**Background**

Families want a first camera drone that flies indoors, over sofas and round children, without breaking itself or hurting anyone. We need a palm-sized toy quadcopter with a camera in its nose and guarded propellers. It is flown from our 2.4 GHz handset, and the picture goes to a phone over Wi-Fi.

**Goals**
- Hover for 6 minutes on a charge.
- Send live 720p video. The camera can be aimed, before a flight, from level to steeply down, through at least 70 degrees.
- Keep control and picture at 30 m indoors.
- Keep walls, furniture and a flat hand off the turning blades, from the side and from above.
- Show coloured light on all sides, visible in a lit room.
- Let the owner change the battery, and clear hair from the rotors, without tools and without unplugging a lead.
- Recharge from any USB-C supply within 90 minutes.

**Constraints**
- No larger than 160 x 160 x 50 mm, and no heavier than 90 g.
- Rooms of 10 to 30 °C. It meets walls often, and must survive falls of 1 m.
- Toy-safety rules for ages 8 and up. The motors must stop when a rotor jams or the signal is lost.
- 100,000 a year.
- A cheap product: cost matters more than anything but safety.
- The maker is a general toy firm with die casting, stamping, turning, plastics and rubber moulding, die cutting, printing and circuit assembly in house or close by. Suppliers stock small motors, cells, connectors, radio modules and fasteners.

---

**What four small rotors can lift**

I start with a mass budget of 65 g. The pieces come to more: frame, belly and deck 30 g, motors 15 g, battery pack 16 g, the rest 14 g, so about 75 g. Each rotor must then hold up nearly 19 g.

A brushed coreless motor, 8 x 16 mm, drives each propeller directly. It gives 0.79 mN m an ampere, so 2.1 A gives about 1.6 mN m after friction. At that torque I expect 24,000 rpm and 28 g of lift. Four make 112 g, 1.5 times the weight. Lift goes with speed squared, so hover needs about 19,500 rpm. Brushless motors would last longer, but each needs a three-phase driver where a brushed one needs one transistor and a diode. For a cheap toy that decides it.

The propellers are 55 mm across. The size limit would allow about 64 mm, but equal lift then takes 64/55 of the torque and so 2.44 A a motor. Four of those, with 1 A for lights, video and logic, draw 10.8 A, over the 10 A of the battery contacts. At 55 mm the total is 9.4 A.

**Ducts that are also the body**

Open propellers on arms with a clip-on hoop would be lighter, but leave the top unguarded and give the lights no home. Instead four ducts of 58 mm bore stand on a 72 mm square and form one hull with the belly. The blades clear the bore by 1.5 mm. The hull measures 141 x 140 mm.

The lower frame is one ABS moulding: ducts, belly, motor pods and struts. At this volume a mould pays, and one piece keeps the four axes true. Each pod hangs on three struts, each a stay over a bowed brace. The two stand side by side in plan, so the mould opens straight up and down without slides. Belly walls are 0.75 mm and duct walls 0.7 mm at the seam with the deck, growing thicker below by their draft, to save mass. The deck is a second ABS moulding, 1.2 mm thick, because the plastic must flow a long way round four large holes.

Three ribs in each pod grip the motor can with 0.08 mm of interference across it. Slots let the pod's wall spring, and a lip on each rib snaps over the can. The motor's leads leave below, run in a channel under the widest stay and enter the hull through the duct's wall.

**Grilles that come off by hand**

A domed polypropylene grille covers each duct. It lies on the deck, is located by seven pegs and held by four hooks. The deck falls away outward, and differently toward the front than toward the side, so the grilles come in two hands. A hook 0.95 mm thick must bend 0.64 mm over 3.4 mm to pass the deck's edge: 1.5 x 0.95 x 0.64 / 3.4² = 8% strain. ABS would crack at that; polypropylene may stand it for a toy's life, but that needs a test.

The ribs are few, to spare the airflow. The largest opening passes a ball of about 15 mm. That stops a flat hand, not a finger.

**Aiming the camera**

A servo would add mass, a driver and something to break, and the brief only asks for aiming before flight. The camera head therefore turns by hand on two moulded pins, from 2.5 degrees up to 77.5 down. The pins drop into saddles open at the top, and prongs on the deck close them. A foam pad squeezed 0.6 mm behind the head holds the setting. I expect 3 to 10 mN m of friction; the 1 g head, with its weight some 3 mm off the pivot, needs 0.03.

**A pack that rises from below**

Between the rear ducts there are only some 12 mm, and the pack is 22.6 mm wide, so it cannot slide in from behind. It enters from below and meets two blade contacts under the flight board. Two springy latches hold it by 0.8 mm, and the owner pinches their tabs to pull it out.

The pack's front corners stand about 2 mm from the ducts' walls, so a longer or wider cell does not fit, and a thicker one would raise the board and the deck. The cell is 480 mAh at 25 C, good for 12 A against the 10 A limit. It has 1.2 mm to swell under the charging board, but only 0.6 mm under two staked stud heads; how far the pouch swells there must be measured, and the heads made flatter if it touches. The charger, USB-C socket and cell protection ride in the pack, so a spare charges by itself.

**Boards, heat and light**

The flight board lies over the pack and carries the processor, motion sensor, barometer, control radio and four motor transistors. A stalled motor draws 4.5 A, but its plug and leads bear 2.5 A for good. The processor therefore reads each motor's current, holds it to 2.5 A after 20 ms, and treats 0.3 s at the limit as a jam. Jam, crash, lost signal or the power button drops all four transistor gates.

Video has its own bought Wi-Fi unit in the nose. It turns 0.3 A x 3.7 V = 1.1 W into heat. A bent channel of 0.3 mm aluminium, black anodised, hangs under it over three vents. Beside the body the ducts' walls stop 0.6 mm short of the grille rims, so the rotors draw air through the hull.

Each hollow ring holds a strip of eight colour lamps that shine through the thin white plastic, so no windows are needed.

**Putting it together, and getting back in**

1. Motors go in from above, their leads threaded through the pods; then light strips and friction pad.
2. The closed camera head, tilted down, comes up from below and back over the saddles' lips.
3. The belly cover takes two screws, and the power button drops into its guide.
4. The video unit goes in, then the flight board on two screws, then nine keyed plugs.
5. The deck goes on, with eight screws from below.
6. Propellers, feet, grilles and pack follow.

For service the grilles snap off, the propellers pull off, and eight screws open the hull.

**Against the brief**

- Size: met, 141 x 140 x 41.4 mm.
- Mass: about 75 g as modelled, some 10 g over my own budget. The new ribs and the thicker cell have 15 g left, so it must be weighed with them.
- Six minutes: missed. In hover each motor takes about 1.4 A at 2.8 V, and lights, video and logic 3.5 W, so 19.2 W in all. 0.48 Ah x 3.7 V / 19.2 W is 5.5 minutes even if the cell gives all it holds, which at an 11 C discharge it hardly will. The pack needs a thicker cell; how thick, a discharge at hover in a 10 °C room with the new ribs must show, and it raises the deck and adds mass to lift.
- 720p: met by the bought module. Aim: met, from level to 77.5 degrees down.
- 30 m for control and picture: to be tested.
- Walls, furniture and flat hand: met from the side, where closed ducts stand 1.5 mm outside the blades, and from above for a hand that rests on a grille. The blade tips run some 2 mm under it, so how far a hard push bends it is to be tested.
- Light on all sides: to be tested in a lit room.
- Battery without tools: met. Rotors: to be tested, since the pull that frees a grille is not yet known.
- Charging: to be tested. 480 mAh at 0.45 A takes 64 minutes, plus the taper at the end. The thicker cell needs a current raised in step with its capacity, to keep the other 26 minutes for the taper; whether a USB-C supply that gives only 0.5 A can feed that has to be checked.
- Rooms to 30 °C: missed, by estimate, with video on and the rotors still. The ABS at the video unit then stands some 56 K over the room, 86 °C against a limit of 80. While the rotors stand still, a temperature sensor at the unit must make the processor switch off the video, but not the lights that now share its switch, before the plastic gets that hot; how many minutes this leaves for aiming the camera has to be measured.
- Falls of 1 m and frequent knocks against walls: to be tested, also for whether a duct bends in as far as its blades.
- Toy safety: to be tested. Fingers can pass the grilles, and the ducts are open below. The grilles need closer ribs, and the lower frame ribs under the blades, so that no child's finger reaches a blade; their spacing has to be worked out, and they cost lift and flight time.
- Motor stop on jam or lost signal: provided in the control, but for a jam not at every throttle. Below 2.5/4.5 = 56% a jammed rotor draws less than the 2.5 A limit, so the limit that tells a jam must fall with the throttle; then both stops are to be tested.
- Volume: moulding suits it, but cavities, cycle times and assembly hours have to be worked out. Cost: not costed; that takes the same hours and the suppliers' prices.

Three more weak spots are mine. The lift is an estimate; a cautious one puts hover at about 80% of full thrust, which leaves little for control. The new ribs and the thicker cell eat into that, and a fifth off the thrust would leave nothing, so thrust must be measured with both in place before release. Each motor loses well over 1 W in hover inside a plastic pod, whose heat at the end of a flight must be measured. And the pack's latches bend to at least 2.4% strain at every change, which is high for ABS: they need thinner or longer arms, then a test of grip and life.

The model that follows doesn't yet have the closer ribs, the thicker cell, the video's switch-off, the new jam limit or the easier latches. All five hold up its release, the ribs first, because children will fly it.

design.py (build123d, millimetres) builds the pieces and their assembly, and ends with product, the parts list, where each made piece names the folder of its shop programs. Its other words: bodies: what moves as one, the first standing still; joins: how the copies of a body hold; joints: a tree, each at 0 in the pose drawn; after: joints that move first; holds_by: the pair that keeps a setting, or hand, or load; lifted: off the floor for this move; stops: copies that meet at the end of a range; followers: pushed along until they touch; cables: drawn only; order: each copy with the way it comes from, and how far; show: about six seconds of the product at work; comes_out: pulls right out; limbs: a latch, tab or flap that bends as part of its piece; yearly: how many are made in a year; spec: the ratings, loads, sizes and flows of such a product; turn: leaves its place by turning; drives: what moves each axis; balances: it walks, flies, swims or balances. Part 1 of 2:

FILE: design.py
"""Mini camera quadcopter with four guarded ducts."""

import functools
import math
from itertools import accumulate

from build123d import *


# Layout: x forward, y to the left, the feet on the floor
ROTOR = 36  # each rotor axis from both centre planes
CORNERS = {"front left": (1, 1), "front right": (1, -1), "rear right": (-1, -1), "rear left": (-1, 1)}
WALL, DECK_WALL, BELLY_WALL, DUCT_WALL = 0.9, 1.2, 0.75, 0.7
COVE = 0.45  # inside radius where two walls meet
DRAFT, DUCT_DRAFT = 0.55, 0.9  # bores, bosses and ribs; both faces of the deep duct walls
SHUT_DRAFT = 3.2  # faces beside which the halves of a mould shut on each other
CREASE, SEAM = 28.8, 28.3  # where the deck meets the band; the top shell ends in a land just under it

# Skin
RING = 34.2  # outer radius of a duct ring at the seam
WAIST = 53.8  # the hollow between two rings, from the centre
WAIST_R = (ROTOR**2 + (WAIST - ROTOR) ** 2 - RING**2) / (2 * (RING + ROTOR - WAIST))
BORE = 29  # duct radius at the seam
STEP = (34, 35.4)  # bearings from the nose between which the side bumper steps out
BUMPER = [(35, 3.2, 1.1), (41, 2.1, 1.05), (49, 1, 1), (57, 0.2, 0.9), (65, -0.3, 0.7), (74, -0.2, 0.3), (80, 0, 0)]  # bearing, out, up
HUMP, HUMP_FLAT, HUMP_FULL = 8.3, 12, 2.6  # the deck's crown over the crease, the radius of its flat, how full its curve is
SHOULDER = [(12, 0), (36, 3), (50, 3.4), (58, 3), (66, 2.5), (76, 2), (86, 1.8)]  # distance from the centre, ring's top over the crease
BAND, BAND_LEAN = 26.4, 0.0028  # lower edge of the band under the seam; its draft as a fraction of the outline
TUCK = 6  # width over which the band turns under
FLOOR = 12  # the flat of the belly
BELLY = [(0, FLOOR), (27, FLOOR), (35, 13.5), (42, 15.4), (49, 17.7), (55, 19.6), (64, 20.7), (74, 20.8), (90, 20.8)]  # distance from the centre, height
CHIN, CHIN_BEARINGS = 16.4, (5.5, 10.5)
BEARINGS = [0, 2.5, 4.5, 6, 7, 8, 9, 10, 11, 13, 16, 20, 24, 28, 31, 32.8, 33.6, 34, 34.35, 34.7, 35.05, 35.4, 35.9, 36.8, 38.5,
            41, 45, 49, 53, 57, 61, 65, 69, 73, 76, 78.5, 80.3, 82.5, 85, 87.5, 90]  # stations of the skin's sections
CONTOURS = [1, 0.994, 0.986, 0.976, 0.964, 0.95, 0.935, 0.92, 0.9, 0.88, 0.86, 0.84, 0.81, 0.77, 0.72, 0.67, 0.61, 0.55, 0.49, 0.43, 0.37, 0.31, 0.25, 0.2, 0.16, 0.14, 0.13]

# Grille, about the front left rotor
GRILLE_R, GRILLE_IN = 31.5, 29.3
CROWN, CROWN_TILT, CROWN_SAG = 41.2, 0.075, 0.0066  # height at the axis, rise toward the body, fall with the radius squared
RIB_W, RIB_T, RIM_T, RIB_BLEND = 1.2, 1.2, 0.75, 0.45
STAR_POINTS, STAR_TIP, STAR_VALLEY = 6, 10.3, 6.7
PETAL_X, PETAL_ANGLE, PETAL_R, PETAL_LEG = 12.6, 62.5, 5, 22.6
PEG_ANGLES, PEG_R, PEG_D, PEG_H = (48, 72, 108, 180, 230, 270, 348), 29.4, 1.1, 1.2
HOOK_ANGLES, HOOK_W, HOOK_T, HOOK_L, BARB, BARB_RAMP = (41, 139, 225, 319), 4, 0.9, 3.4, 0.75, 15  # where ribs land and keep the rim from twisting
HOOK_ROOM = 0.2  # between a barb and its ledge with the rim on the deck, so that every hook clicks in
SHELL_HOLE, LUG_ANGLES, LUG_W, LUG_PLAY = 30.9, (90, 210, 330), 3, 0.2  # the shell's hole under the rim, and its lugs that centre it on the duct
SLITS, SLIT_H = [(146, 176), (184, 204), (234, 266), (274, 306)], 0.6  # between these angles the duct's wall ends short of the rim, and the rotor draws air through the hull
GRILLE_TURNS = [0, 8, 13, 16, 17.5, 19, 20.5, 22, 23.5, 26, 31, *range(40, 360, 10)]
GRILLE_RADII = (32.4, 31.5, 30.6, 29.4, 28, 26, 23.5, 21, 18.5, 16, 13.5, 11, 8.5, 6.5, 5, 4.2)

# Motor, pod and struts, about the front left rotor
MOTOR_D, MOTOR_L, MOTOR_TOP, SHAFT_D, SHAFT_OUT = 8, 16, 27.4, 1, 6
POD_R, POD_BORE, POD_TOP, POD_WAIST, POD_END, POD_END_R, POD_DRAFT = 5.25, 4.6, 28, 7, 2.6, 2.6, 1
POD_RIBS, POD_RIB_W, POD_RIB_ANGLE, POD_GRIP, POD_LIP = 3, 0.7, 35, 0.08, 0.22  # the pod's wall springs between the ribs that grip the can; each ends in a lip over it
POD_SLOT_W, POD_SLOT_END = 1.5, 23.6
POD_SLOT_ANGLES = {"front left": 305, "front right": 295, "rear right": 305, "rear left": 355}
STAY_W, STAY_H, BRACE_W, BRACE_H = 1.7, 2.5, 1, 2.6
# Each strut is a stay over a bowed brace; they stand side by side in plan so that the mould draws
STRUTS = [  # angle, side of the line between the two, stay's width, stay and brace as (radius, height)
    (66, -0.1, STAY_W, [(5, 14.2), (16, 16.4), (29.5, 24.2)], [(5, 8.6), (18, 11.2), (29.5, 22.2)]),
    (185, -0.95, 3.1, [(5, 15), (17, 15.1), (29.5, 15.4)], [(5, 8), (19, 8.8), (29.5, 15.2)]),
    (306, -0.1, STAY_W, [(5, 13.8), (16, 15.2), (29.5, 23)], [(5, 8.6), (18, 12), (29.5, 21.8)]),
]
LEAD_ANGLE, LEAD_SIDE, LEAD_W, LEAD_ROOF = 185, 0.6, 1.6, 15.5  # channel under the wide stay for the motor's leads
LEAD_D, LEAD_NIBS, LEAD_PINCH, LEAD_PORT = 0.75, (11, 25), 1.3, (4.8, 2.7)  # AWG 26 in FEP; nibs that hold the leads in it, and the ports that their plug passes
FOOT_R, FOOT_STEM_D, FOOT_NECK, FOOT_BARB = 2.2, 2.4, 1.4, (3, 1.3)  # the barb's diameter and height

# Propeller
PROP_R, PROP_PITCH, PROP_Z, PROP_STEEPEST, CAMBER, BLADE_EDGE = 27.5, 31, 30, 28, 0.06, 0.35  # two blades
BLADE = [(1.5, 3, 1.3), (5, 4, 1.15), (9, 6, 1.05), (13, 7, 0.95), (18, 7, 0.95), (22, 6.2, 0.95), (25.5, 4.6, 0.9), (PROP_R, 2.4, 0.85)]  # radius, width in plan, thickness
HUB_R, HUB_BASE_R, HUB_LOW, HUB_SHOULDER, HUB_TOP, HUB_GRIP = 2.35, 3, 28.2, 31.8, 34.5, 0.05
PIP_D, PIP_H, PIP_PITCH, BLADE_PIP_R, COVER_PIP = 1.2, 0.3, 2, 7, (11.2, 14.8)  # one pip on each blade of A and two on B, and as many on the belly beside their ducts

# Camera head, about its pivot
PIVOT = Vector(48.6, 0, 20.3)
HEAD_W, HEAD_UP, HEAD_R, HEAD_FACE, HEAD_JOINT = 8.8, 5, 4.4, 4.7, -1.2
BACK_JOINT = HEAD_JOINT - 0.25  # the back's rim stays clear of the front, so that its tongues always seat on the lens module
BEZEL_D, BEZEL_X, BEZEL_STEPS, LENS_D = 8.4, 6.4, [(6.4, 0.4), (5.3, 0.8)], 4.2  # steps: diameter, depth
LENS_BLOCK, LENS_BACK, LENS_FRONT = 6.5, 0.6, 3.8
PIN_D, PIN_L, PIN_PLAY, HEAD_PLAY, SADDLE_T = 2, 1.5, 0.1, 0.2, 1.2
WINDOW_CORNER = 0.6
RIBBON_SLOT, TONGUE_T = (4, 1.7, 2.2), 1.15  # width, sill and ribbon over the pivot
TILT = (-2.5, 77.5)
STOP_DOWN, STOP_W = (2.7, 5.2), 4.2  # the face that stops the head as it looks down: from and to under the pivot, and its width
PAD = (2, 5, 4)  # friction pad: thickness, width, height
PAD_SQUEEZE, PAD_CORNER = 0.6, 0.6

# Screws, all from below but the board's
SCREW_D, SCREW_L, PILOT_D, CLEAR_D, BOSS_D = 1.4, 4, 1.1, 1.6, 3.2
SCREW_SEAT, NOSE_SCREW_L = 25.2, 5
RING_SCREW = (33.5, 29)  # radius and angle about the rotor, inside the bumper
NOSE_SCREW, WAIST_SCREWS = (38.9, 0), [(0, 45), (-45, 0), (0, -45)]  # the one in the nose also clamps the video unit
RING_POCKET_D, WAIST_POCKET_D = 3.2, 3.4
POSTS = [(0, 19.5), (0, -19.5)]  # carry the flight board
COVER_SCREWS = [(6.3, 19.6), (-6.3, -19.6)]  # clear of the fingers that pinch the pack's latches
VENTS, VENT_PITCH, VENT_XS, VENT = 3, 2.8, (-33, 30.6), (1.35, 8.9)  # behind the bay, and under the video unit

# Battery pack and its bay; it goes in from below, since the rear ducts leave it no way from behind
CELL, CELL_X, CELL_SEAL, CELL_TAB_Y, TAPE = (30, 20, 8.5), -0.5, 1.6, 6.5, (20, 12, 0.5)  # its tabs lie forward; it has 1.2 to swell under the board
THERMISTOR, THERMISTOR_Z = (0.5, 3.6, 2), 6.4  # on the cell's far end from the charger
PACK_PLAN, PACK_CORNER = [(17.2, 11.3), (-15.2, 11.3), (-23.5, 6.4)], 2
PACK_LOW, PACK_TOP, PACK_PLAY, PACK_OVERTRAVEL, LID_T = 7.9, 22.3, 0.25, 0.3, 1
DIRECTOR, LID_STEP = (0.5, 0.3), 0.6  # width and height of the ridge that the weld melts away, and the step that guides the lid meanwhile
LATCH_W, LATCH_T, LATCH_Y, LATCH_BARB, LATCH_BRIDGE, LATCH_PAD = 10.4, 1.4, 13.6, 1, 1.8, 0.5
LATCH_RELIEF = 0.14  # the barb rises so much toward its tip, which dips as the arm swings in
LATCH_LOW, LATCH_LIP = 3.8, (0.7, 1)  # the finger tab's end, and how far and how high its lip stands out
CHARGER_Z, CHARGER_PLAN = 19.1, [(2.3, 9.8), (-15, 9.8), (-22.1, 5.6)]
STUDS, STUD_D, STUD_HOLE_D, STUD_BOSS_D, STUD_HEAD = [(-8, 8.1), (-17.3, 6.2)], 1.2, 1.4, 2.2, (2.6, 0.6)  # a pair beside each socket, staked over the board
CELL_PAD, THERMISTOR_PAD, CELL_LEAD_D = (0.4, 7.2), (0.8, 0.9), 1.3  # on the board's top, away from the pouch; AWG 22
PACK_VENTS, PACK_VENT_X, PACK_VENT_PITCH, PACK_VENT = 3, -18.6, 2.2, (1, 6)  # over the charger
USB_X, USB_SHELL, USB_MOUTH, USB_H = -19.3, (3.26, 8.94), (2.56, 8.34), 11  # USB Type-C receptacle
CONTACT_X, CONTACT, BLADE_PITCH, CONTACT_BLADE = -8, (4.5, 7.5), 3.5, (2.5, 0.4, 3.5)
CONTACT_TOP, CONTACT_FUNNEL = 24, 0.45  # the funnels lead the blades in, wherever the pack stands in its play
CHARGE_LAMP = (-13, 0)
COVER_R, COVER_T = (26, 23), 1
BAY_TOP, BAY_OPEN, BAY_RAIL = PACK_TOP + PACK_OVERTRAVEL + COVER_T, (30, 9.4, 10), 2
BUTTON_X, BUTTON_D, BUTTON_LOW, BUTTON_GAP, SWITCH_TRAVEL = 20.3, 3.4, PACK_LOW - 0.2, 0.4, 0.25

# Electronics
PCB_T, BOARD_Z = 0.8, 26.6
BOARD_PLAN = [(23, 4.7), (5.2, 22.5), (-5.2, 22.5), (-17, 10.7)]
SOCKET_PITCH, SOCKET_W, SOCKET_H, PLUG_H, PLUG_GRIP = 1.25, 3.4, 3.6, 5.3, 0.03  # Hirose DF13
MOTOR_SOCKET, LIGHT_SOCKET, VIDEO_SOCKET, VIDEO_TURN = (6.5, 15), (10.8, 10), (16.2, 0), 90
# What each socket carries, from pin 1 on. The eight in the corners all face the same way, with pin 1 toward -x.
MOTOR_PINS, LIGHT_PINS, VIDEO_PINS = ("plus", "minus"), ("plus", "data", "ground"), ("plus", "ground", "send", "receive")
BACKERS, BACKER_D = [(20.6, 3.6), (20.6, -3.6), (-8, 5.8)], 1.5  # take the push of the button and of the pack
SWITCH = (2.8, 4.2, 1.4, 1.9)  # length, width, case, over the plunger
BAROMETER, FOAM = (0, -9.6), (5.6, 5.6, 9.4)  # the foam at its free size
RADIO_AERIAL, BUZZER = (-15.2, 3.5), (0, -12.4)
SOUND_Y, SOUND_D, SOUND_PITCH = 14.4, 1.6, 14.6  # holes under the buzzer, and the same on the other side
VIDEO, VIDEO_X, VIDEO_POST_X, VIDEO_POST_D, VIDEO_PEG_D = (21, 11.5, 0.8), 34.1, 25.4, 2.2, 1
VIDEO_CAN, VIDEO_CAN_X, RIBBON_SOCKET = (11.4, 7.6, 1.4), 29.8, (3.2, 6, 1)
SINK, SINK_T, SINK_PILOT = (11.4, 7.6, 11), 0.3, 1.5  # the heat sink under the video unit's can: length of its web, width, depth
SINK_BACK, SINK_AHEAD, SINK_STEP, SINK_RISE = 10.6, 12.6, 1, 3.6  # its legs run on past the web, a step below it, and rise with the belly
STRIP_W, STRIP_T, STRIP_Z, STRIP_GAP, STRIP_LAMPS, LAMP = 2.7, 0.2, 23.7, 210, 8, (0.85, 2, 2)
STRIP_ARC, STRIP_LEDGES = 348, (45, 165, 255, 330)

TAN, DUCT_TAN, SHUT_TAN = (math.tan(math.radians(a)) for a in (DRAFT, DUCT_DRAFT, SHUT_DRAFT))
MIN = (Align.CENTER, Align.CENTER, Align.MIN)
MAX = (Align.CENTER, Align.CENTER, Align.MAX)
DUCT_BACK = BORE + DUCT_WALL
MOTOR_SEAT = MOTOR_TOP - MOTOR_L
TOWER_TOP = SCREW_SEAT + WALL
BOARD_TOP = BOARD_Z + PCB_T
CAP_TOP, COVER_LOW = PACK_LOW + LID_T, FLOOR - COVER_T
BUTTON_TRAVEL = BUTTON_GAP + SWITCH_TRAVEL
CELL_Z, CELL_END = CAP_TOP + TAPE[2], CELL_X + CELL[0] / 2
VIDEO_TOP = TOWER_TOP + VIDEO[2]
CHEEK = HEAD_W / 2 + HEAD_PLAY
PAD_X = PIVOT.X - HEAD_R + PAD_SQUEEZE - PAD[0]
CATCH_Y = LATCH_Y + LATCH_T + 0.25


def ease(t):
    t = min(max(t, 0), 1)
    return t * t * (3 - 2 * t)


def curve(rows, x, column=1):
    """A smooth run through the rows that never overshoots them."""
    xs, ys = [r[0] for r in rows], [r[column] for r in rows]
    x = min(max(x, xs[0]), xs[-1])
    k = min(sum(v <= x for v in xs), len(xs) - 1) - 1
    rate = lambda i: (ys[i + 1] - ys[i]) / (xs[i + 1] - xs[i]) if 0 <= i < len(xs) - 1 else 0
    slope = lambda i: 2 * rate(i - 1) * rate(i) / (rate(i - 1) + rate(i)) if rate(i - 1) * rate(i) > 0 else 0
    h = xs[k + 1] - xs[k]
    t = (x - xs[k]) / h
    return ys[k] + (ys[k + 1] - ys[k]) * ease(t) + h * t * (1 - t) * ((1 - t) * slope(k) - t * slope(k + 1))


def polar(r, angle, z=0, side=0):
    return Vector(r, side, z).rotate(Axis.Z, angle)


def at_rotor(corner, p):
    """A point about the front left rotor, carried to any corner."""
    return Vector(corner[0] * (ROTOR + p.X), corner[1] * (ROTOR + p.Y), p.Z)


def four(*shapes):
    """Features of the front left duct, mirrored to all four."""
    left = [Pos(ROTOR, ROTOR) * s for s in shapes]
    front = left + [s.mirror(Plane.XZ) for s in left]
    return front + [s.rotate(Axis.Z, 180) for s in front]


def both_sides(half):
    return [*half, *[(x, -y) for x, y in reversed(half)]]


def slab(x0, x1, y0, y1, z0, z1):
    return Solid.make_box(abs(x1 - x0), abs(y1 - y0), z1 - z0, Plane((min(x0, x1), min(y0, y1), z0)))


def pin(at, d, root, tip, draft=TAN):
    """A boss or core pin along z that is d across at its tip and grows toward its root."""
    plane = Plane((*tuple(at)[:2], root), x_dir=(1, 1, 0), z_dir=(0, 0, tip - root))
    return Solid.make_cone(d / 2 + abs(tip - root) * draft, d / 2, abs(tip - root), plane) if draft else Solid.make_cylinder(d / 2, abs(tip - root), plane)


def rib(x0, x1, y0, y1, root, tip, draft=TAN):
    """A rib along z with these sizes at its tip, drafted toward its root."""
    grow = 2 * abs(tip - root) * draft
    with BuildPart() as part:
        for z, more in ((root, grow), (tip, 0)):
            with BuildSketch(Plane(((x0 + x1) / 2, (y0 + y1) / 2, z))):
                Rectangle(abs(x1 - x0) + more, abs(y1 - y0) + more)
        loft(ruled=True)
    return part.part


def upright(points, width, angle=0, side=0):
    """An outline of (radius, height), drawn out sideways from side to side + width."""
    face = Face(Wire.make_polygon([polar(r, angle, z, side) for r, z in points]))
    return Solid.extrude(face, polar(0, angle, 0, width))


# ---------------------------------------------------------------- the skin


def bumper(bearing, column):
    return curve(BUMPER, bearing, column) * ease((bearing - STEP[0]) / (STEP[1] - STEP[0]))


def outline(bearing, inset=0):
    """The point of the seam's outline, or of one inset from it, at a station of the first quarter."""
    radius = RING - inset + bumper(bearing, 1)
    bearing += 0.7 * inset * (25 < bearing < 45)  # an inset step lies further round
    a, hollow = math.radians(min(bearing, 90 - bearing)), WAIST + WAIST_R
    touch = Vector(ROTOR, ROTOR) + Vector(hollow - ROTOR, -ROTOR).normalized() * (RING - inset)
    if a < math.atan2(touch.Y, touch.X):
        return polar(hollow * math.cos(a) - math.sqrt((WAIST_R + inset) ** 2 - (hollow * math.sin(a)) ** 2), bearing)
    return polar(ROTOR * (math.cos(a) + math.sin(a)) + math.sqrt(radius**2 - (ROTOR * (math.cos(a) - math.sin(a))) ** 2), bearing)


def locate(x, y):
    """Distance and bearing from the centre, distance from the nearest rotor, and depth inside the outline."""
    x, y = abs(x), abs(y)
    bearing, r = math.degrees(math.atan2(y, x)), math.hypot(x - ROTOR, y - ROTOR)
    along, across = WAIST + WAIST_R - max(x, y), min(x, y)
    in_waist = across * (WAIST + WAIST_R - ROTOR) < along * ROTOR
    depth = math.hypot(along, across) - WAIST_R if in_waist else RING + bumper(bearing, 1) - r
    return math.hypot(x, y), bearing, r, max(depth, 0)


def deck(x, y):
    """Height of the top skin: the hump flows into the rings' shoulders."""
    far, bearing, r, depth = locate(x, y)
    hump = HUMP * max(1 - (max(far - HUMP_FLAT, 0) / (WAIST - HUMP_FLAT)) ** HUMP_FULL, 0)
    gap = max(r - GRILLE_R, 0)
    shoulder = (curve(SHOULDER, far) + bumper(bearing, 2) * ease(far / WAIST * 2 - 1)) * (1 - (gap / (gap + depth)) ** 2)
    return CREASE + (hump**4 + shoulder**4) ** 0.25


def belly(x, y):
    """Height of the under skin: the band tucks under to the belly, and hangs down at the chin."""
    far, bearing, r, depth = locate(x, y)
    chin = (x > 0) * (1 - ease((bearing - CHIN_BEARINGS[0]) / (CHIN_BEARINGS[1] - CHIN_BEARINGS[0])))
    floor, tuck = curve(BELLY, far), TUCK * (1 + 0.6 * ease((r - BORE - 3) / 8) * ease((70 - far) / 10))
    z = floor + (BAND + 0.7 * bumper(bearing, 2) - floor) * max(1 - depth / tuck, 0) ** 1.5
    return z + chin * (min(floor, CHIN) - z)


def inside(skin, way, wall):
    """The face that lies one wall above (1) or below (-1) a skin."""
    ball = [polar(wall * f, a, wall * math.sqrt(1 - f * f)) for f in (0.35, 0.65, 0.9) for a in range(0, 360, 30)]
    ball = [(0, 0, wall), *map(tuple, ball)]
    return lambda x, y: way * max(way * skin(x + u, y + v) + w for u, v, w in ball)


def contour(size, height, inset=0):
    """The outline, drawn smaller by size and laid on a skin: four splines that meet on the diagonals."""
    quarter = [outline(b, inset) for b in BEARINGS]
    half = quarter + [Vector(-p.X, p.Y) for p in quarter[-2::-1]]
    plan = half + [Vector(p.X, -p.Y) for p in half[-2:0:-1]]
    points = [Vector(p.X * size, p.Y * size, height(p.X * size, p.Y * size)) for p in plan]
    count, n, first = len(plan), len(BEARINGS) - 1, BEARINGS.index(45)
    chord = lambda i: (plan[(i + 1) % count] - plan[i % count]).length
    way = lambda i: (points[(i + 1) % count] - points[(i - 1) % count]) / (chord(i) + chord(i - 1))
    joints = [first, 2 * n - first, 2 * n + first, 4 * n - first, 4 * n + first]
    return Wire([Edge.make_spline([points[i % count] for i in range(a, b + 1)], [way(a), way(b)], parameters=[0, *accumulate(map(chord, range(a, b)))], scale=False)
                 for a, b in zip(joints, joints[1:])])


def capped(lip, rings):
    """A solid from a flat lip, over a straight band to the first ring, and on through the others."""
    band = [Face.make_surface_from_curves(a, b) for a, b in zip(lip.edges(), rings[0].edges())]
    return Solid(Shell([Face(lip), *band, *Shell.make_loft(rings).faces(), Face(rings[-1])]))


def dome(skin, rim):
    """A solid under a skin that comes down to its rim, with the land below it."""
    return capped(contour(1, lambda x, y: rim - CREASE + SEAM), [contour(1, lambda x, y: rim), *(contour(s, skin) for s in CONTOURS[1:])])


def bowl(skin, top, inset=0):
    """A solid between a flat top and a skin below it, with the band round its edge."""
    return capped(contour(1, lambda x, y: top, inset), [contour(s * (1 - BAND_LEAN), skin, inset) for s in CONTOURS])


@functools.cache
def top_skin():
    return dome(deck, CREASE)


@functools.cache
def low_skin():
    return bowl(belly, SEAM)


def duct_bore(low, high):
    return Pos(0, 0, low) * Solid.make_cone(BORE + (low - SEAM) * DUCT_TAN, BORE + (high - SEAM) * DUCT_TAN, high - low)


def duct_back(low, high):
    return Pos(0, 0, low) * Solid.make_cone(DUCT_BACK - (low - SEAM) * DUCT_TAN, DUCT_BACK - (high - SEAM) * DUCT_TAN, high - low)


def ring_screws():
    return [at_rotor(c, polar(*RING_SCREW)) for c in CORNERS.values()]


def case_screws():
    return [*ring_screws(), *(Vector(p) for p in WAIST_SCREWS)]


def boss_feet():
    """Where the top shell's bosses stand: on the frame's towers, and in the nose on the video unit."""
    return [*(p + (0, 0, TOWER_TOP) for p in case_screws()), Vector(*NOSE_SCREW, VIDEO_TOP)]


# ---------------------------------------------------------------- top shell


def hook_catch(angle):
    """Height of a barb's holding face at the edge of its ledge."""
    p = at_rotor((1, 1), polar(GRILLE_R, angle))
    return round(deck(p.X, p.Y) - HOOK_L, 1)


def shell_openings():
    """Duct holes, each with three lugs, and notches for the hooks of its grille."""
    notches = [upright([(BORE, SEAM - 2), (GRILLE_R + 0.05, SEAM - 2), (GRILLE_R + 0.05, 40), (BORE, 40)], HOOK_W + 0.3, a, -HOOK_W / 2 - 0.15) for a in HOOK_ANGLES]
    lugs = [Rot(0, 0, a) * slab(DUCT_BACK + LUG_PLAY, RING, -LUG_W / 2, LUG_W / 2, SEAM - 3, 41) for a in LUG_ANGLES]
    return four(pin((0, 0), 2 * SHELL_HOLE, SEAM - 2, 40, 0).fuse(*notches).cut(*lugs))


def shell_fittings():
    """Screw bosses, pins that back the flight board, the ledges for the grilles' hooks, and two prongs that keep the camera's pins in their saddles."""
    bosses = [pin(p, BOSS_D - 0.2, 38, p.Z) for p in boss_feet()] + [pin(p, BACKER_D, 38, BOARD_TOP) for p in BACKERS]
    r = GRILLE_R + 0.05
    heights = {a: hook_catch(a) + HOOK_ROOM for a in HOOK_ANGLES}
    ledges = four(*[upright([(r - 0.2, z), (r + 1, z), (r + 1.1, 39), (r - 0.2, 39)], HOOK_W, a, -HOOK_W / 2) for a, z in heights.items()])
    y = CHEEK + 0.15
    prongs = [rib(PIVOT.X - PIN_D, PIVOT.X + PIN_D, s * y, s * (y + SADDLE_T), 36, PIVOT.Z + PIN_D / 2 + PIN_PLAY) for s in (1, -1)]
    return bosses + ledges + prongs


def shell_pilots():
    return [pin(p, PILOT_D - 0.06, p.Z, min(deck(p.X, p.Y) - 1.2, p.Z + 5)) for p in boss_feet()]


@functools.cache
def shell_room():
    return dome(inside(deck, -1, DECK_WALL), CREASE - DECK_WALL).cut(*shell_fittings())


def shell_hangers():
    """What reaches below the seam."""
    openings = shell_openings()
    return [f.split(Plane.XY.offset(SEAM), Keep.BOTTOM).cut(*openings) for f in shell_fittings() if f.bounding_box().min.Z < SEAM - 0.01]


def make_top_shell():
    with BuildPart() as shell:
        add(top_skin())
        add(shell_room(), mode=Mode.SUBTRACT)
        add(shell_hangers())
        add(shell_openings() + shell_pilots(), mode=Mode.SUBTRACT)
    return shell.part


# ---------------------------------------------------------------- lower frame


def strut(path, angle, side, width, height):
    """A bar bent through three (radius, height) points. It stands between side and side + width. The plane between stay and brace leans, and the brace with it."""
    lean = lambda z: SHUT_TAN * (z - LEAD_ROOF)
    flank = lambda z: side + width + (-1.5 * TAN * (z - LEAD_ROOF) if width > 0 else lean(z))
    with BuildPart() as bar:
        with BuildSketch(Plane((0, 0, 0), x_dir=polar(1, angle), z_dir=polar(1, angle - 90))):
            with BuildLine():
                over = ThreePointArc([(r, z + height / 2) for r, z in path])
                under = ThreePointArc([(r, z - height / 2) for r, z in path])
                Line(over @ 0, under @ 0)
                Line(over @ 1, under @ 1)
            make_face()
        extrude(amount=POD_R, both=True)
        with BuildSketch(Plane((0, 0, 0), x_dir=polar(1, angle + 90), z_dir=polar(1, angle))):
            Polygon(*[(side + lean(z), z) for z in (0, SEAM)], *[(flank(z), z) for z in (SEAM, 0)], align=None)
        extrude(amount=RING, dir=polar(1, angle), mode=Mode.INTERSECT)
    return bar.part


POD_WIDEST = POD_R + (POD_TOP - POD_WAIST) * math.tan(math.radians(POD_DRAFT))


@functools.cache
def spider():
    """The solid pod on its three struts."""
    with BuildPart() as part:
        with BuildSketch(Plane.XZ):
            Polygon((0, POD_END), (POD_END_R, POD_END), (POD_WIDEST, POD_WAIST), (POD_R, POD_TOP), (0, POD_TOP), align=None)
        revolve(axis=Axis.Z)
        for angle, side, width, stay, brace in STRUTS:
            add(strut(stay, angle, side, width, STAY_H))
            add(strut(brace, angle, side, -BRACE_W, BRACE_H))
    return part.part


def pod_section(z, tip, bore=None):
    """The pod's bore at one height, with the ribs that stand in it out to the radius tip."""
    drop = (POD_TOP - z) * TAN
    bore, half = bore or POD_BORE - drop, POD_RIB_W / 2 + 1.3 * drop
    at = lambda r, a, side: polar(math.sqrt(r * r - side * side), a, z, side)
    pitch, root = 360 / POD_RIBS, half + 0.25
    with BuildLine() as line:
        for k in range(POD_RIBS):
            a = POD_RIB_ANGLE + pitch * k
            ThreePointArc(at(tip, a, -half), at(tip, a, 0), at(tip, a, half))
            Line(at(tip, a, half), at(bore, a, root))
            ThreePointArc(at(bore, a, root), at(bore, a + pitch / 2, 0), at(bore, a + pitch, -root))
            Line(at(bore, a + pitch, -root), at(tip, a + pitch, -half))
    return line.wire()


@functools.cache
def pod_bore():
    """The motor's seat: ribs with a lead-in, lips that snap over the can's shoulder, a ledge, and the foot's hole."""
    grip, low, ledge = (MOTOR_D - POD_GRIP) / 2, POD_END + FOOT_NECK, 3.55
    with BuildPart() as part:
        with BuildSketch(Plane.XZ):
            Polygon((0, POD_END), (FOOT_STEM_D / 2 - 0.1, POD_END), (FOOT_STEM_D / 2 - 0.1, low), (2.4, low), (ledge - 0.25, low + 1.5), (0, low + 1.5), align=None)
        revolve(axis=Axis.Z)
        add(Solid.make_loft([pod_section(low + 1.5, ledge - 0.2, ledge + 0.1), pod_section(POD_WAIST, ledge - 0.1), pod_section(MOTOR_SEAT, ledge)], ruled=True))
        mouth = [pod_section(MOTOR_TOP - 0.2, grip), pod_section(MOTOR_TOP + 0.08, grip - POD_LIP), pod_section(POD_TOP, POD_BORE - 0.2)]
        add(Solid.make_loft([pod_section(MOTOR_SEAT, grip), *mouth], ruled=True))
    return part.part


def pod_slots():
    slot = rib(-POD_R - 1, POD_R + 1, -POD_SLOT_W / 2, POD_SLOT_W / 2, POD_TOP + 1, POD_SLOT_END)
    slot = slot.fillet(0.4 * POD_SLOT_W, slot.edges().group_by(Axis.Z)[0].filter_by(Axis.X))
    return [Pos(ROTOR * x, ROTOR * y) * Rot(0, 0, POD_SLOT_ANGLES[name]) * slot for name, (x, y) in CORNERS.items()]


def lead_channel():
    """Open below, from inside the pod, along the wide stay and through the duct's wall, with a port for the plug at each end."""
    way = lambda r0, r1, width, roof: rib(r0, r1, LEAD_SIDE - width / 2, LEAD_SIDE + width / 2, POD_END, roof, SHUT_TAN)
    nibs = [pin((r, LEAD_SIDE + s * (LEAD_PINCH + 1) / 2), 1, LEAD_ROOF + 0.1, LEAD_ROOF - 2) for r in LEAD_NIBS for s in (1, -1)]
    ports = way(MOTOR_D / 2 - 0.1, POD_R + 1, LEAD_PORT[1], LEAD_ROOF - 2), way(DUCT_BACK + 0.5, DUCT_BACK + 0.5 + LEAD_PORT[0], LEAD_PORT[1], LEAD_ROOF)
    return Rot(0, 0, LEAD_ANGLE) * way(MOTOR_D / 2, DUCT_BACK + 2, LEAD_W, LEAD_ROOF).cut(*nibs).fuse(*ports)


def slit(start, end):
    """What a duct's wall loses between two angles: all over a plane that lies evenly under the deck."""
    under = lambda a: polar(BORE, a, deck(ROTOR + polar(BORE, a).X, ROTOR + polar(BORE, a).Y) - SLIT_H)
    first, middle, last = map(under, (start, (start + end) / 2, end))
    sector = Face(Wire.make_polygon([polar(r, a, SEAM - 5) for r, a in ((BORE - 1, start), (RING, start), (RING, end), (BORE - 1, end))]))
    return Solid.extrude(sector, (0, 0, 18)).split(Plane(middle, z_dir=(middle - first).cross(last - middle)))


@functools.cache
def collars():
    """The ducts' walls above the seam: they end just under the grilles' rims, with a notch for each peg and the slits for the air."""
    floors = {a: round(grille_under(PEG_R, a) - PEG_H - 0.15, 1) for a in PEG_ANGLES}
    notches = [upright([(BORE - 1, z), (RING, z), (RING, 41), (BORE - 1, 41)], PEG_D + 0.2, a, -PEG_D / 2 - 0.1) for a, z in floors.items()]
    ring, under = duct_back(SEAM, 40).cut(duct_bore(SEAM - 1, 41), *notches, *(slit(*ends) for ends in SLITS)), top_skin().translate((0, 0, -0.1))
    return [(wall & under).solid() for wall in four(ring)]


def pack_plan(grow, z=0):
    with BuildSketch(Plane.XY.offset(z)) as plan:
        Polygon(*both_sides(PACK_PLAN), align=None)
        fillet(plan.vertices(), PACK_CORNER)
        if grow:
            offset(amount=grow)
    return plan.sketch


def pack_prism(grow, low, high):
    return extrude(pack_plan(grow, low), high - low, dir=(0, 0, 1), taper=DRAFT, mode=Mode.PRIVATE)


def saddle(s):
    """Open upward only: the friction pad presses the camera's pin against its front lip."""
    x, z, r, y = PIVOT.X, PIVOT.Z, PIN_D / 2 + PIN_PLAY, CHEEK + 0.1
    eye = Solid.make_cylinder(r, 4, Plane((x, s * CHEEK + 2, z), z_dir=(0, -1, 0)))
    mouth = upright([(x - r - 0.3, z + 0.1), (x - r + 0.1, z - 0.3), (x + r - 0.1, z - 0.3), (x + r + 0.2, z + 0.1)], 4, 0, s * CHEEK - 2)
    return rib(x - r - SADDLE_T, x + r + SADDLE_T, s * y, s * (y + SADDLE_T), FLOOR, z).cut(eye, mouth)


def strip_seat():
    """Ledges on the back of a duct that a light strip stands on, and a rib at each of its ends."""
    fin = lambda angle, top: Rot(0, 0, angle) * rib(DUCT_BACK - 0.2, STRIP_R + 0.9, -WALL / 2, WALL / 2, FLOOR, top)
    end = (360 - STRIP_ARC) / 2 - 1.3
    return [fin(a, STRIP_Z) for a in STRIP_LEDGES] + [fin(STRIP_GAP + s * end, STRIP_Z + STRIP_W / 2) for s in (1, -1)]


def frame_fittings():
    """Screw towers and bosses, the posts of the two boards, the camera's saddles, brows and pad wall, and the light strips' seats."""
    towers = [pin(p, RING_POCKET_D + 1.6, FLOOR, TOWER_TOP) for p in ring_screws()] + [pin(p, WAIST_POCKET_D + 1.6, FLOOR, TOWER_TOP) for p in (NOSE_SCREW, *WAIST_SCREWS)]
    posts = [pin(p, BOSS_D - 0.2, FLOOR, BOARD_Z) for p in POSTS] + [pin(p, BOSS_D, FLOOR, FLOOR + SCREW_L + 0.9) for p in COVER_SCREWS]
    for p in both_sides([(VIDEO_POST_X, VIDEO[1] / 2)]):
        peg = pin(p, VIDEO_PEG_D, TOWER_TOP, VIDEO_TOP + 0.5, 0)
        posts.append(pin(p, VIDEO_POST_D, FLOOR, TOWER_TOP).fuse(peg.chamfer(0.3, None, peg.edges().group_by(Axis.Z)[-1])))
    pad_wall = rib(PAD_X - 1.6, PAD_X - 0.03, -PAD[1] / 2, PAD[1] / 2, FLOOR, PIVOT.Z + PAD[2] / 2 + 0.3)
    brows = [rib(PIVOT.X + 3.6, WAIST + 1, s * 1.2, s * 2, FLOOR, SEAM - 0.8) for s in (1, -1)]  # over the window: they stop the head as it looks up
    return towers + posts + brows + [saddle(1), saddle(-1), pad_wall] + four(*strip_seat())


def head_underside(down):
    """Where the underside of the camera head lies, so far under the pivot, when it looks right down: (x, z)."""
    tilt = math.radians(TILT[1])
    return PIVOT.X - (HEAD_R - down * math.cos(tilt)) / math.sin(tilt), PIVOT.Z - down


def head_stop():
    """A lug that reaches out of the belly, so that the head meets it far from its pivot."""
    top, low = map(head_underside, STOP_DOWN)
    return upright([(PAD_X - 0.5, top[1]), (PAD_X - 0.5, low[1] + 0.8), (low[0] - 1.2, low[1] - 0.6), (low[0], low[1] - 0.6), low, top], STOP_W, 0, -STOP_W / 2)


def room_floor(x, y):
    """One wall over the belly, rounded where the tuck meets a duct so that the core has no knife edge."""
    far, bearing, r, depth = locate(x, y)
    return inside(belly, 1, BELLY_WALL)(x, y) + 1.4 * ease((DUCT_BACK + 1.3 - r) / 3) * ease((TUCK + 2 - depth) / 3)


def cove_section(angle):
    """The round in the corner between a duct's back and the floor. Its ends lie just inside both walls."""
    floor = lambda r: room_floor(*tuple(at_rotor((1, 1), polar(r, angle)))[:2])
    r = DUCT_BACK - (floor(DUCT_BACK) - SEAM) * DUCT_TAN
    corner, up = polar(r, angle, floor(r)), Vector(0, 0, 1)
    out = (polar(r + 2 * COVE, angle, floor(r + 2 * COVE)) - corner).normalized()
    half, middle = math.radians(up.get_angle(out)) / 2, (up + out).normalized()
    reach = 1.4 * COVE / math.tan(half)
    top, toe = corner + up * reach - polar(0.08, angle), corner + out * reach - up * 0.03
    buried = Wire.make_polygon([toe, toe + out * 0.4 - up * 0.4, corner - polar(0.3, angle, 0.6), top], close=False)
    return Wire([Edge.make_three_point_arc(top, corner + middle * COVE * (1 / math.sin(half) - 1), toe), *buried.edges()])


def cove():
    """Round the foot of a duct's wall, from one side of a light strip's ledge to the other."""
    return Solid.make_loft([cove_section(STRIP_LEDGES[0] + 0.4 + 359.2 * k / 72) for k in range(73)])


@functools.cache
def frame_room():
    return bowl(room_floor, SEAM + 1, BELLY_WALL).cut(*four(duct_back(FLOOR - 2, SEAM + 2)), *frame_fittings()).cut(*four(cove()))


def frame_pockets():
    """All that is sunk from below: screw pockets, the bay's opening, the camera's window, vents and the leads' channels."""
    pockets = [pin(p, RING_POCKET_D, FLOOR - 1, SCREW_SEAT) for p in ring_screws()] + [pin(p, WAIST_POCKET_D, FLOOR - 1, SCREW_SEAT) for p in (NOSE_SCREW, *WAIST_SCREWS)]
    holes = [pin(p, CLEAR_D, SCREW_SEAT - 1, TOWER_TOP, 0) for p in boss_feet()] + [pin(p, PILOT_D - 0.06, FLOOR - 1, FLOOR + SCREW_L) for p in COVER_SCREWS]
    with BuildPart() as bay:
        with BuildSketch(Plane.XY.offset(FLOOR - 1)):
            add(pack_plan(PACK_PLAY + WALL + 0.25))
            RectangleRounded(SOUND_PITCH + SOUND_D + 0.6, 2 * (CATCH_Y + LATCH_BARB + 0.5), 1)
            with Locations((BUTTON_X, 0)):
                Circle(BUTTON_D / 2 + WALL + 0.45)
        extrude(amount=2.1)
    way, lintel = PIVOT.X + PIN_D / 2 + SADDLE_T + 0.25, PIVOT.Z + HEAD_UP + HEAD_PLAY
    window = rib(way + 0.6, WAIST + 3, -CHEEK, CHEEK, FLOOR, lintel, SHUT_TAN)
    window = window.fillet(WINDOW_CORNER, window.edges().group_by(Axis.Z)[-1].filter_by(Axis.X))
    sill = slab(head_underside(STOP_DOWN[0])[0] + 0.1, way + 1, -CHEEK, CHEEK, FLOOR, CHIN + 1.6)
    pin_way = rib(way + 0.15, way + PIN_D + 0.3, -CHEEK - PIN_L + 0.1, CHEEK + PIN_L - 0.1, FLOOR, PIVOT.Z - 1, SHUT_TAN)
    slots = [x + VENT_PITCH * (k - (VENTS - 1) / 2) for x in VENT_XS for k in range(VENTS)]
    vents = [rib(x - VENT[0] / 2, x + VENT[0] / 2, -VENT[1] / 2, VENT[1] / 2, FLOOR - 1, room_floor(abs(x) + VENT[0], VENT[1] / 2) + 0.2, SHUT_TAN) for x in slots]
    return pockets + holes + [bay.part, window.fuse(sill, pin_way)] + vents + four(lead_channel())


def frame_bores():
    """All that is sunk from above."""
    return four(pod_bore()) + pod_slots() + [pin(p, PILOT_D - 0.06, BOARD_Z, BOARD_Z - 4.5) for p in POSTS]


def make_lower_frame():
    with BuildPart() as frame:
        add(low_skin())
        add([frame_room(), *four(duct_bore(FLOOR - 2, SEAM + 1))], mode=Mode.SUBTRACT)
        add(four(spider()) + collars())
        add(frame_pockets() + frame_bores(), mode=Mode.SUBTRACT)
        add(head_stop())
    return frame.part


def make_foot():
    with BuildPart() as foot:
        with BuildSketch(Plane.XZ) as section:
            r, barb, neck = FOOT_STEM_D / 2, FOOT_BARB[0] / 2, POD_END + FOOT_NECK
            top = neck + FOOT_BARB[1]
            Polygon((0, 0), (FOOT_R - 0.3, 0), (FOOT_R, POD_END), (r, POD_END), (r, neck), (barb, neck), (barb, neck + 0.3), (r - 0.4, top), (0, top), align=None)
            fillet(section.vertices().group_by(Axis.Y)[0].sort_by(Axis.X)[-1], 0.7)
        revolve(axis=Axis.Z)
    return foot.part


# ---------------------------------------------------------------- grilles


def grille_top(r, angle):
    cap = lambda r: CROWN - CROWN_TILT * r * math.cos(math.radians(angle - 45)) - CROWN_SAG * r * r
    edge = at_rotor((1, 1), polar(GRILLE_R, angle))
    return cap(r) + (deck(edge.X, edge.Y) + RIM_T - cap(GRILLE_R)) * (r / GRILLE_R) ** 5


def grille_under(r, angle):
    """One rib's depth under the top, but for the rim, which lies on the deck."""
    seat = max(deck(p.X, p.Y) for p in (at_rotor((1, 1), polar(min(r, GRILLE_R), angle + a)) for a in (-0.7, 0.7))) + 0.02
    return min(seat, grille_top(r, angle) - 0.3) if r > GRILLE_R else max(grille_top(r, angle) - RIB_T, seat * (r > BORE))


@functools.cache
def under_dome(height, radii=GRILLE_RADII):
    """All that lies under one of the grille's two faces."""
    rings = [Wire([Edge.make_spline([polar(r, a, height(r, a)) for a in GRILLE_TURNS], periodic=True, parameters=[*GRILLE_TURNS, 360])]) for r in radii]
    return Solid.extrude(Shell.make_loft(rings).face(), (0, 0, -18))


def lattice():
    """Rim, star, six spokes and six crossing petals."""
    with BuildSketch() as star:
        Polygon(*[polar(STAR_TIP if k % 2 else STAR_VALLEY, 180 / STAR_POINTS * k) for k in range(2 * STAR_POINTS)], align=None)
    with BuildSketch() as eye:
        offset(star.sketch, -RIB_W, kind=Kind.INTERSECTION)
        fillet([v for v in eye.vertices() if Vector(v).length < STAR_VALLEY], RIB_W)
    with BuildSketch() as petal:
        with BuildLine():
            apex = Vector(PETAL_X, 0)
            FilletPolyline(apex + polar(PETAL_LEG, -PETAL_ANGLE), apex, apex + polar(PETAL_LEG, PETAL_ANGLE), radius=PETAL_R)
        trace(line_width=RIB_W)
        with Locations(((STAR_VALLEY + PETAL_X) / 2, 0)):
            Rectangle(PETAL_X - STAR_VALLEY + 1, RIB_W)
    with BuildSketch() as plan:
        Circle(GRILLE_R)
        Circle(GRILLE_IN, mode=Mode.SUBTRACT)
        add(star.sketch)
        with PolarLocations(0, STAR_POINTS):
            add(petal.sketch)
        add(eye.sketch, mode=Mode.SUBTRACT)
        fillet(sharp_corners(plan.face()), RIB_BLEND)
        for a in PEG_ANGLES:
            with Locations(polar(PEG_R, a)):
                Circle(PEG_D / 2 + 0.05)
    return plan.sketch


def sharp_corners(face):
    ends = [(e @ t, e % t) for e in face.edges() if not e.is_closed for t in (0, 1)]
    ways = lambda v: [way for p, way in ends if (p - Vector(v)).length < 1e-5]
    return [v for v in face.vertices() if len(w := ways(v)) == 2 and w[0].cross(w[1]).length > 0.1]


@functools.cache
def grille_crown():
    return Solid.extrude(Pos(0, 0, SEAM) * lattice().face(), (0, 0, CROWN + 2 - SEAM)) & under_dome(grille_top)


def hook_ramp(angle):
    """Root and tip of a barb's holding face. It slopes, so it lets go at a firm pull."""
    height = lambda r: hook_catch(angle) - 0.01 - (r - GRILLE_R - 0.05) * math.tan(math.radians(BARB_RAMP))
    return [(r, height(r)) for r in (GRILLE_R - 0.06, GRILLE_R - 0.06 + BARB)]


def hook_flanks(angle):
    """The wedge that a hook lies in: it narrows from the rim to the tip."""
    length = HOOK_L + 2
    half, tip = HOOK_W / 2 - length * SHUT_TAN, hook_catch(angle) + HOOK_L - length
    return Rot(0, 0, angle) * rib(BORE, GRILLE_R + 2.5, -half, half, CROWN + 4, tip, SHUT_TAN)


def grille_fittings():
    """Pegs that centre and clock the grille in its duct, and hooks that snap under the shell's ledges."""
    peg = pin((0, 0), PEG_D, 0.5, -PEG_H, 0)
    peg = peg.fillet(0.45, peg.edges().group_by(Axis.Z)[0])
    pegs = [Rot(0, 0, a) * Pos(PEG_R, 0, grille_under(PEG_R, a)) * peg for a in PEG_ANGLES]
    hooks = []
    for a in HOOK_ANGLES:
        (out, catch), (barb, tip) = hook_ramp(a)
        back, root = out - HOOK_T, grille_under(GRILLE_R - HOOK_T / 2, a) + 0.4
        section = [(back - 0.08, root), (back, tip), (back + 0.35, tip - 1.3), (out - 0.05, tip - 1.3), (barb, tip - 0.2), (barb, tip), (out, catch), (out, root)]
        hooks.append(upright(section, 2 * HOOK_W, a, -HOOK_W) & hook_flanks(a))  # its back is relieved, so that it swings clear of the duct
    return pegs + hooks


@functools.cache
def make_grille_a():
    with BuildPart() as grille:
        add(grille_crown())
        add(under_dome(grille_under), mode=Mode.SUBTRACT)
        add(grille_fittings())
    return grille.part


def make_grille_b():
    return mirror(make_grille_a(), Plane.XZ)


# ---------------------------------------------------------------- rotors


def blade_slope(r):
    return min(PROP_PITCH / (2 * math.pi * r), math.tan(math.radians(PROP_STEEPEST)))


def mean_line(r, width):
    """Leading edge, middle and trailing edge of a cambered section; the leading one lies high, toward -y."""
    return [Vector(r, f * width, PROP_Z - f * width * blade_slope(r) + CAMBER * width * (f == 0)) for f in (-0.5, 0, 0.5)]


def blade_section(r, width, thickness):
    top, low = ([p + (0, 0, way * t / 2) for p, t in zip(mean_line(r, width), (BLADE_EDGE, thickness, BLADE_EDGE))] for way in (1, -1))
    return Wire([Edge.make_spline(top), Edge.make_line(top[2], low[2]), Edge.make_spline(low[::-1]), Edge.make_line(low[0], top[0])])

@functools.cache
def clockwise_propeller(pips):
    with BuildPart() as propeller:
        with BuildSketch(Plane.YZ) as section:
            Polygon((0, HUB_LOW), (HUB_BASE_R - 0.05, HUB_LOW), (HUB_BASE_R, PROP_Z), (HUB_BASE_R - 0.05, HUB_SHOULDER), (HUB_R, HUB_SHOULDER + 0.5), (HUB_R - 0.05, HUB_TOP), (0, HUB_TOP), align=None)
            fillet(section.vertices().group_by(Axis.Y)[-1].sort_by(Axis.X)[-1], 1.8)
        revolve(axis=Axis.Z)
        with PolarLocations(0, 2):
            add(Solid.make_loft([blade_section(*row) for row in BLADE]))
            for r in (BLADE_PIP_R + PIP_PITCH * k for k in range(pips)):
                back = mean_line(r, curve(BLADE, r))[1].Z + curve(BLADE, r, 2) / 2
                add(pin((r, 0), PIP_D, back - 0.45, back + PIP_H + 0.1, 0.05))
        with BuildSketch(Plane.XY.offset(HUB_LOW)):
            Circle(SHAFT_D / 2 + 0.1)
            RegularPolygon((SHAFT_D - HUB_GRIP) / 2, 3, major_radius=False, mode=Mode.INTERSECT)  # three flats yield on the shaft and grip it
        extrude(amount=MOTOR_TOP + SHAFT_OUT - HUB_LOW, mode=Mode.SUBTRACT)
        with Locations((0, 0, HUB_LOW)):
            Cone(SHAFT_D / 2 + 0.3, SHAFT_D / 2 - 0.1, 0.5, align=MIN, mode=Mode.SUBTRACT)
    return propeller.part


def make_propeller_a():
    """Turns clockwise, seen from above."""
    return clockwise_propeller(1)


def make_propeller_b():
    return mirror(clockwise_propeller(2), Plane.XZ)


def make_motor_can():
    with BuildPart() as can:
        Cylinder(MOTOR_D / 2, MOTOR_L, align=MAX)
        fillet(can.edges().group_by(Axis.Z)[-1], 0.4)
        Cylinder(1.5, 0.5, align=MIN)  # nose of the front bush
        with Locations((0, 0, -MOTOR_L)):
            Cylinder(MOTOR_D / 2 - 0.5, 0.4, align=MIN, mode=Mode.SUBTRACT)  # the brush cap lies inside the rim
        with Locations((0, 0, 0.5)):
            Cylinder(SHAFT_D / 2 + 0.03, MOTOR_L - 1.5, align=MAX, mode=Mode.SUBTRACT)
    return can.part


def make_motor_shaft():
    with BuildPart() as shaft:
        with Locations((0, 0, SHAFT_OUT)):
            Cylinder(SHAFT_D / 2, SHAFT_OUT + MOTOR_L - 2.05, align=MAX)
        chamfer(shaft.edges().group_by(Axis.Z)[-1], 0.1)
    return shaft.part


# ---------------------------------------------------------------- camera head


def make_camera_front():
    with BuildPart() as front:
        for x, less in ((HEAD_JOINT, 0), (PIN_D / 2, 0), (HEAD_FACE + 1, 0.12)):
            with BuildSketch(Plane.YZ.offset(x)):
                with Locations((0, (HEAD_UP - HEAD_R) / 2)):
                    RectangleRounded(HEAD_W - less, HEAD_UP + HEAD_R - less, 0.5)
        loft(ruled=True)
        with Locations((HEAD_FACE + WAIST_R + 0.5, 0, 0)):
            Cylinder(WAIST_R + 0.5, 20, mode=Mode.SUBTRACT)  # the face follows the hollow of the nose
        with BuildSketch(Plane.YZ.offset(LENS_FRONT)):
            Circle(BEZEL_D / 2 + 0.03)
        extrude(amount=BEZEL_X - LENS_FRONT, taper=1.5)
        fillet(front.edges().group_by(Axis.X)[-1], 0.35)
        Cylinder(PIN_D / 2, HEAD_W + 2 * PIN_L, rotation=(90, 0, 0))
        chamfer(front.edges().group_by(Axis.Y)[0] + front.edges().group_by(Axis.Y)[-1], 0.15)
        with BuildSketch(Plane.YZ.offset(HEAD_JOINT)):
            Rectangle(LENS_BLOCK + 0.25, LENS_BLOCK + 0.25)
        extrude(amount=LENS_FRONT - HEAD_JOINT, taper=DRAFT, mode=Mode.SUBTRACT)
        for d, depth in [*BEZEL_STEPS, (LENS_D + 0.15, BEZEL_X - LENS_FRONT)]:
            with BuildSketch(Plane.YZ.offset(BEZEL_X)):
                Circle(d / 2)
            extrude(amount=-depth, mode=Mode.SUBTRACT)
    return front.part


def make_camera_back():
    with BuildPart() as back:
        Cylinder(HEAD_R, HEAD_W - 0.1, rotation=(90, 0, 0))
        Cylinder(HEAD_R - WALL, LENS_BLOCK + 0.1 - 2 * TONGUE_T, rotation=(90, 0, 0), mode=Mode.SUBTRACT)
        split(bisect_by=Plane.YZ.offset(BACK_JOINT), keep=Keep.BOTTOM)
        with BuildSketch(Plane.YZ.offset(BACK_JOINT)):
            with GridLocations(LENS_BLOCK + 0.1 - TONGUE_T, 1, 2, 1):
                Rectangle(TONGUE_T, LENS_BLOCK)
        extrude(amount=LENS_BACK - BACK_JOINT)  # two tongues locate it and hold the lens module forward
        with BuildSketch(Plane.YZ.offset(BACK_JOINT)):
            with Locations((0, RIBBON_SLOT[1])):
                Rectangle(RIBBON_SLOT[0], HEAD_R, align=(Align.CENTER, Align.MIN))
        extrude(amount=-HEAD_R, mode=Mode.SUBTRACT)  # the ribbon's way out
    return back.part


def make_lens_module():
    with BuildPart() as lens:
        with BuildSketch(Plane.YZ.offset(LENS_BACK)):
            RectangleRounded(LENS_BLOCK, LENS_BLOCK, 0.4)
        extrude(amount=LENS_FRONT - LENS_BACK)
        with BuildSketch(Plane.YZ.offset(LENS_FRONT)):
            Circle(LENS_D / 2)
        extrude(amount=BEZEL_X - BEZEL_STEPS[1][1] - LENS_FRONT)
        with BuildSketch(lens.faces().sort_by(Axis.X)[-1]):
            Circle(LENS_D / 2 - 0.5)
        extrude(amount=-0.4, taper=60, mode=Mode.SUBTRACT)  # the hood round the front glass
    return lens.part


def pad(length, width, thickness):
    with BuildPart() as part:
        with BuildSketch():
            RectangleRounded(length, width, PAD_CORNER)
        extrude(amount=thickness)
    return part.part


def make_friction_pad():
    return pad(PAD[2], PAD[1], PAD[0])


def make_barometer_foam():
    """Open-cell foam, stuck under the deck: it is squeezed round the sensor and keeps draught and light off it."""
    return pad(*FOAM)


def make_cell_tape():
    return pad(*TAPE)


# ---------------------------------------------------------------- belly cover and button


def bay_room():
    """The pack's room with the two ways for its latches, and the button's guide."""
    latches = rib(-LATCH_W / 2 - 0.2, LATCH_W / 2 + 0.2, -CATCH_Y + 0.1, CATCH_Y - 0.1, COVER_LOW, BAY_TOP - COVER_T)
    return pack_prism(PACK_PLAY, COVER_LOW, BAY_TOP - COVER_T).fuse(latches, pin((BUTTON_X, 0), BUTTON_D + 0.3, COVER_LOW, BAY_TOP))


def bay_windows(y):
    """The open sides of the bay, from y outward at their sills. Their edges lean."""
    length, _, depth = BAY_OPEN
    return [rib(-length / 2, length / 2, s * y, s * COVER_R[1], BAY_TOP, BAY_TOP - depth, SHUT_TAN) for s in (1, -1)]


def make_belly_cover():
    with BuildPart() as cover:
        with BuildSketch(Plane.XY.offset(COVER_LOW)) as plate:
            Ellipse(*COVER_R)
            with GridLocations(2 * ROTOR, 2 * ROTOR, 2, 2):
                Circle(BORE + 0.5, mode=Mode.SUBTRACT)
            fillet(sharp_corners(plate.face()), 3)
        extrude(amount=COVER_T)
        add(pack_prism(PACK_PLAY + WALL + 0.05, FLOOR, BAY_TOP))
        add(pin((BUTTON_X, 0), BUTTON_D + 0.35 + 2 * WALL, FLOOR, BAY_TOP))
        add(bay_room(), mode=Mode.SUBTRACT)
        with Locations((0, 0, BAY_TOP)):
            Box(*BAY_OPEN, align=MAX, mode=Mode.SUBTRACT)  # only the bay's ends reach up, tied by two rails, to guide and stop the pack
        add(bay_windows(BAY_OPEN[1] / 2 + BAY_RAIL + BAY_OPEN[2] * SHUT_TAN), mode=Mode.SUBTRACT)
        with BuildSketch(Plane.XY.offset(FLOOR)):
            with Locations(*COVER_SCREWS):
                Circle(CLEAR_D / 2)
            with GridLocations(SOUND_PITCH, 2 * SOUND_Y, 2, 2):
                Circle(SOUND_D / 2)
        extrude(amount=-COVER_T, mode=Mode.SUBTRACT)
        with BuildSketch(Plane.XY.offset(COVER_LOW)):
            for sx, sy in CORNERS.values():
                for k in range(1 if sx * sy > 0 else 2):
                    p = Vector(COVER_PIP) + polar(PIP_PITCH * k, -45)
                    with Locations((sx * p.X, sy * p.Y)):
                        Circle(PIP_D / 2)
        extrude(amount=-PIP_H)
    return cover.part


def make_power_button():
    top = BOARD_Z - SWITCH[3] - BUTTON_GAP
    with BuildPart() as button:
        with BuildSketch(Plane.XZ) as section:
            Polygon((0, BUTTON_LOW), (BUTTON_D / 2 - (BAY_TOP - BUTTON_LOW) * TAN, BUTTON_LOW), (BUTTON_D / 2, BAY_TOP), (BUTTON_D / 2 + 0.7, BAY_TOP), (BUTTON_D / 2 + 0.7, top), (0, top), align=None)
            fillet(section.vertices().group_by(Axis.Y)[0].sort_by(Axis.X)[-1], 0.5)
        revolve(axis=Axis.Z)
    return button.part


# ---------------------------------------------------------------- battery pack

PACK_ROOF, LATCH_ROOT = PACK_TOP - WALL, PACK_TOP - LATCH_BRIDGE
LATCH_CATCH = FLOOR


def latch(s):
    """A springy arm on a stiff bridge. Its barb lies on the belly cover, and it ends in a finger tab with a lip."""
    y, side, lean = LATCH_Y + LATCH_T, PACK_PLAN[0][1], lambda z: (LATCH_ROOT - z) * TAN
    face, (out, high), pad = y + lean(LATCH_CATCH), LATCH_LIP, side + LATCH_PAD
    with BuildPart() as arm:
        with BuildSketch(Plane.YZ):
            Polygon((side - 0.6, CAP_TOP), (side + 0.02, CAP_TOP), (pad - 0.1, CAP_TOP + 4), (pad, LATCH_ROOT - 0.4), (pad + 0.4, LATCH_ROOT), (LATCH_Y - 0.4, LATCH_ROOT), (LATCH_Y, LATCH_ROOT - 0.4),
                    (LATCH_Y + lean(LATCH_LOW), LATCH_LOW), (face + out - 0.3, LATCH_LOW), (face + out, LATCH_LOW + 0.3), (face + out, LATCH_LOW + high), (face, LATCH_LOW + high + out / 2),
                    (face, LATCH_CATCH), (face + LATCH_BARB, LATCH_CATCH + LATCH_RELIEF), (face + LATCH_BARB - 0.01, LATCH_CATCH + 0.5), (y + 0.07, LATCH_CATCH + 3.4), (y - 0.02, PACK_TOP - 0.8),
                    (y - 0.8, PACK_TOP), (side - 0.6, PACK_TOP), align=None)
        extrude(amount=LATCH_W, both=True)
        with BuildSketch(Plane.XZ):
            flank = [(LATCH_W / 2 - abs(z - CAP_TOP) * draft, z) for z, draft in ((LATCH_LOW - 1, TAN), (CAP_TOP, 0), (PACK_TOP + 1, SHUT_TAN))]
            Polygon(*flank, *[(-x, z) for x, z in reversed(flank)], align=None)
        extrude(amount=2 * y, both=True, mode=Mode.INTERSECT)
    return arm.part.rotate(Axis.Z, 90 - 90 * s)


def pack_case(stud_end):
    """The case, with what each stud has under the charging board."""
    with BuildPart() as case:
        add(pack_prism(0, CAP_TOP, PACK_TOP))
        fillet(case.edges().group_by(Axis.Z)[-1], COVE + WALL)
        room = pack_prism(-WALL, CAP_TOP, PACK_ROOF)
        add(room.fillet(COVE, room.edges().group_by(Axis.Z)[-1]), mode=Mode.SUBTRACT)
        add([latch(1), latch(-1)])
        with Locations(*both_sides(STUDS)):
            add(pin((0, 0), STUD_BOSS_D, PACK_ROOF, CHARGER_Z + PCB_T))
            add(pin((0, 0), STUD_D, CHARGER_Z + PCB_T, CHARGER_Z, 0))
            add(stud_end)
        with BuildSketch(Plane.XY.offset(PACK_TOP)):
            with Locations((CONTACT_X, 0)):
                Rectangle(CONTACT[0] + 0.3, CONTACT[1] + 0.3)
            with Locations(CHARGE_LAMP):
                Circle(0.7)
            with Locations((PACK_VENT_X, 0)):
                with GridLocations(PACK_VENT_PITCH, 1, PACK_VENTS, 1):
                    SlotOverall(PACK_VENT[1], PACK_VENT[0], rotation=90)
        extrude(amount=-WALL, mode=Mode.SUBTRACT)
    return case.part


def stud_head():
    head = pin((0, 0), STUD_HEAD[0], CHARGER_Z, CHARGER_Z - STUD_HEAD[1], 0)
    return head.fillet(0.3, head.edges().group_by(Axis.Z)[0])


def make_pack_case():
    return pack_case(stud_head())
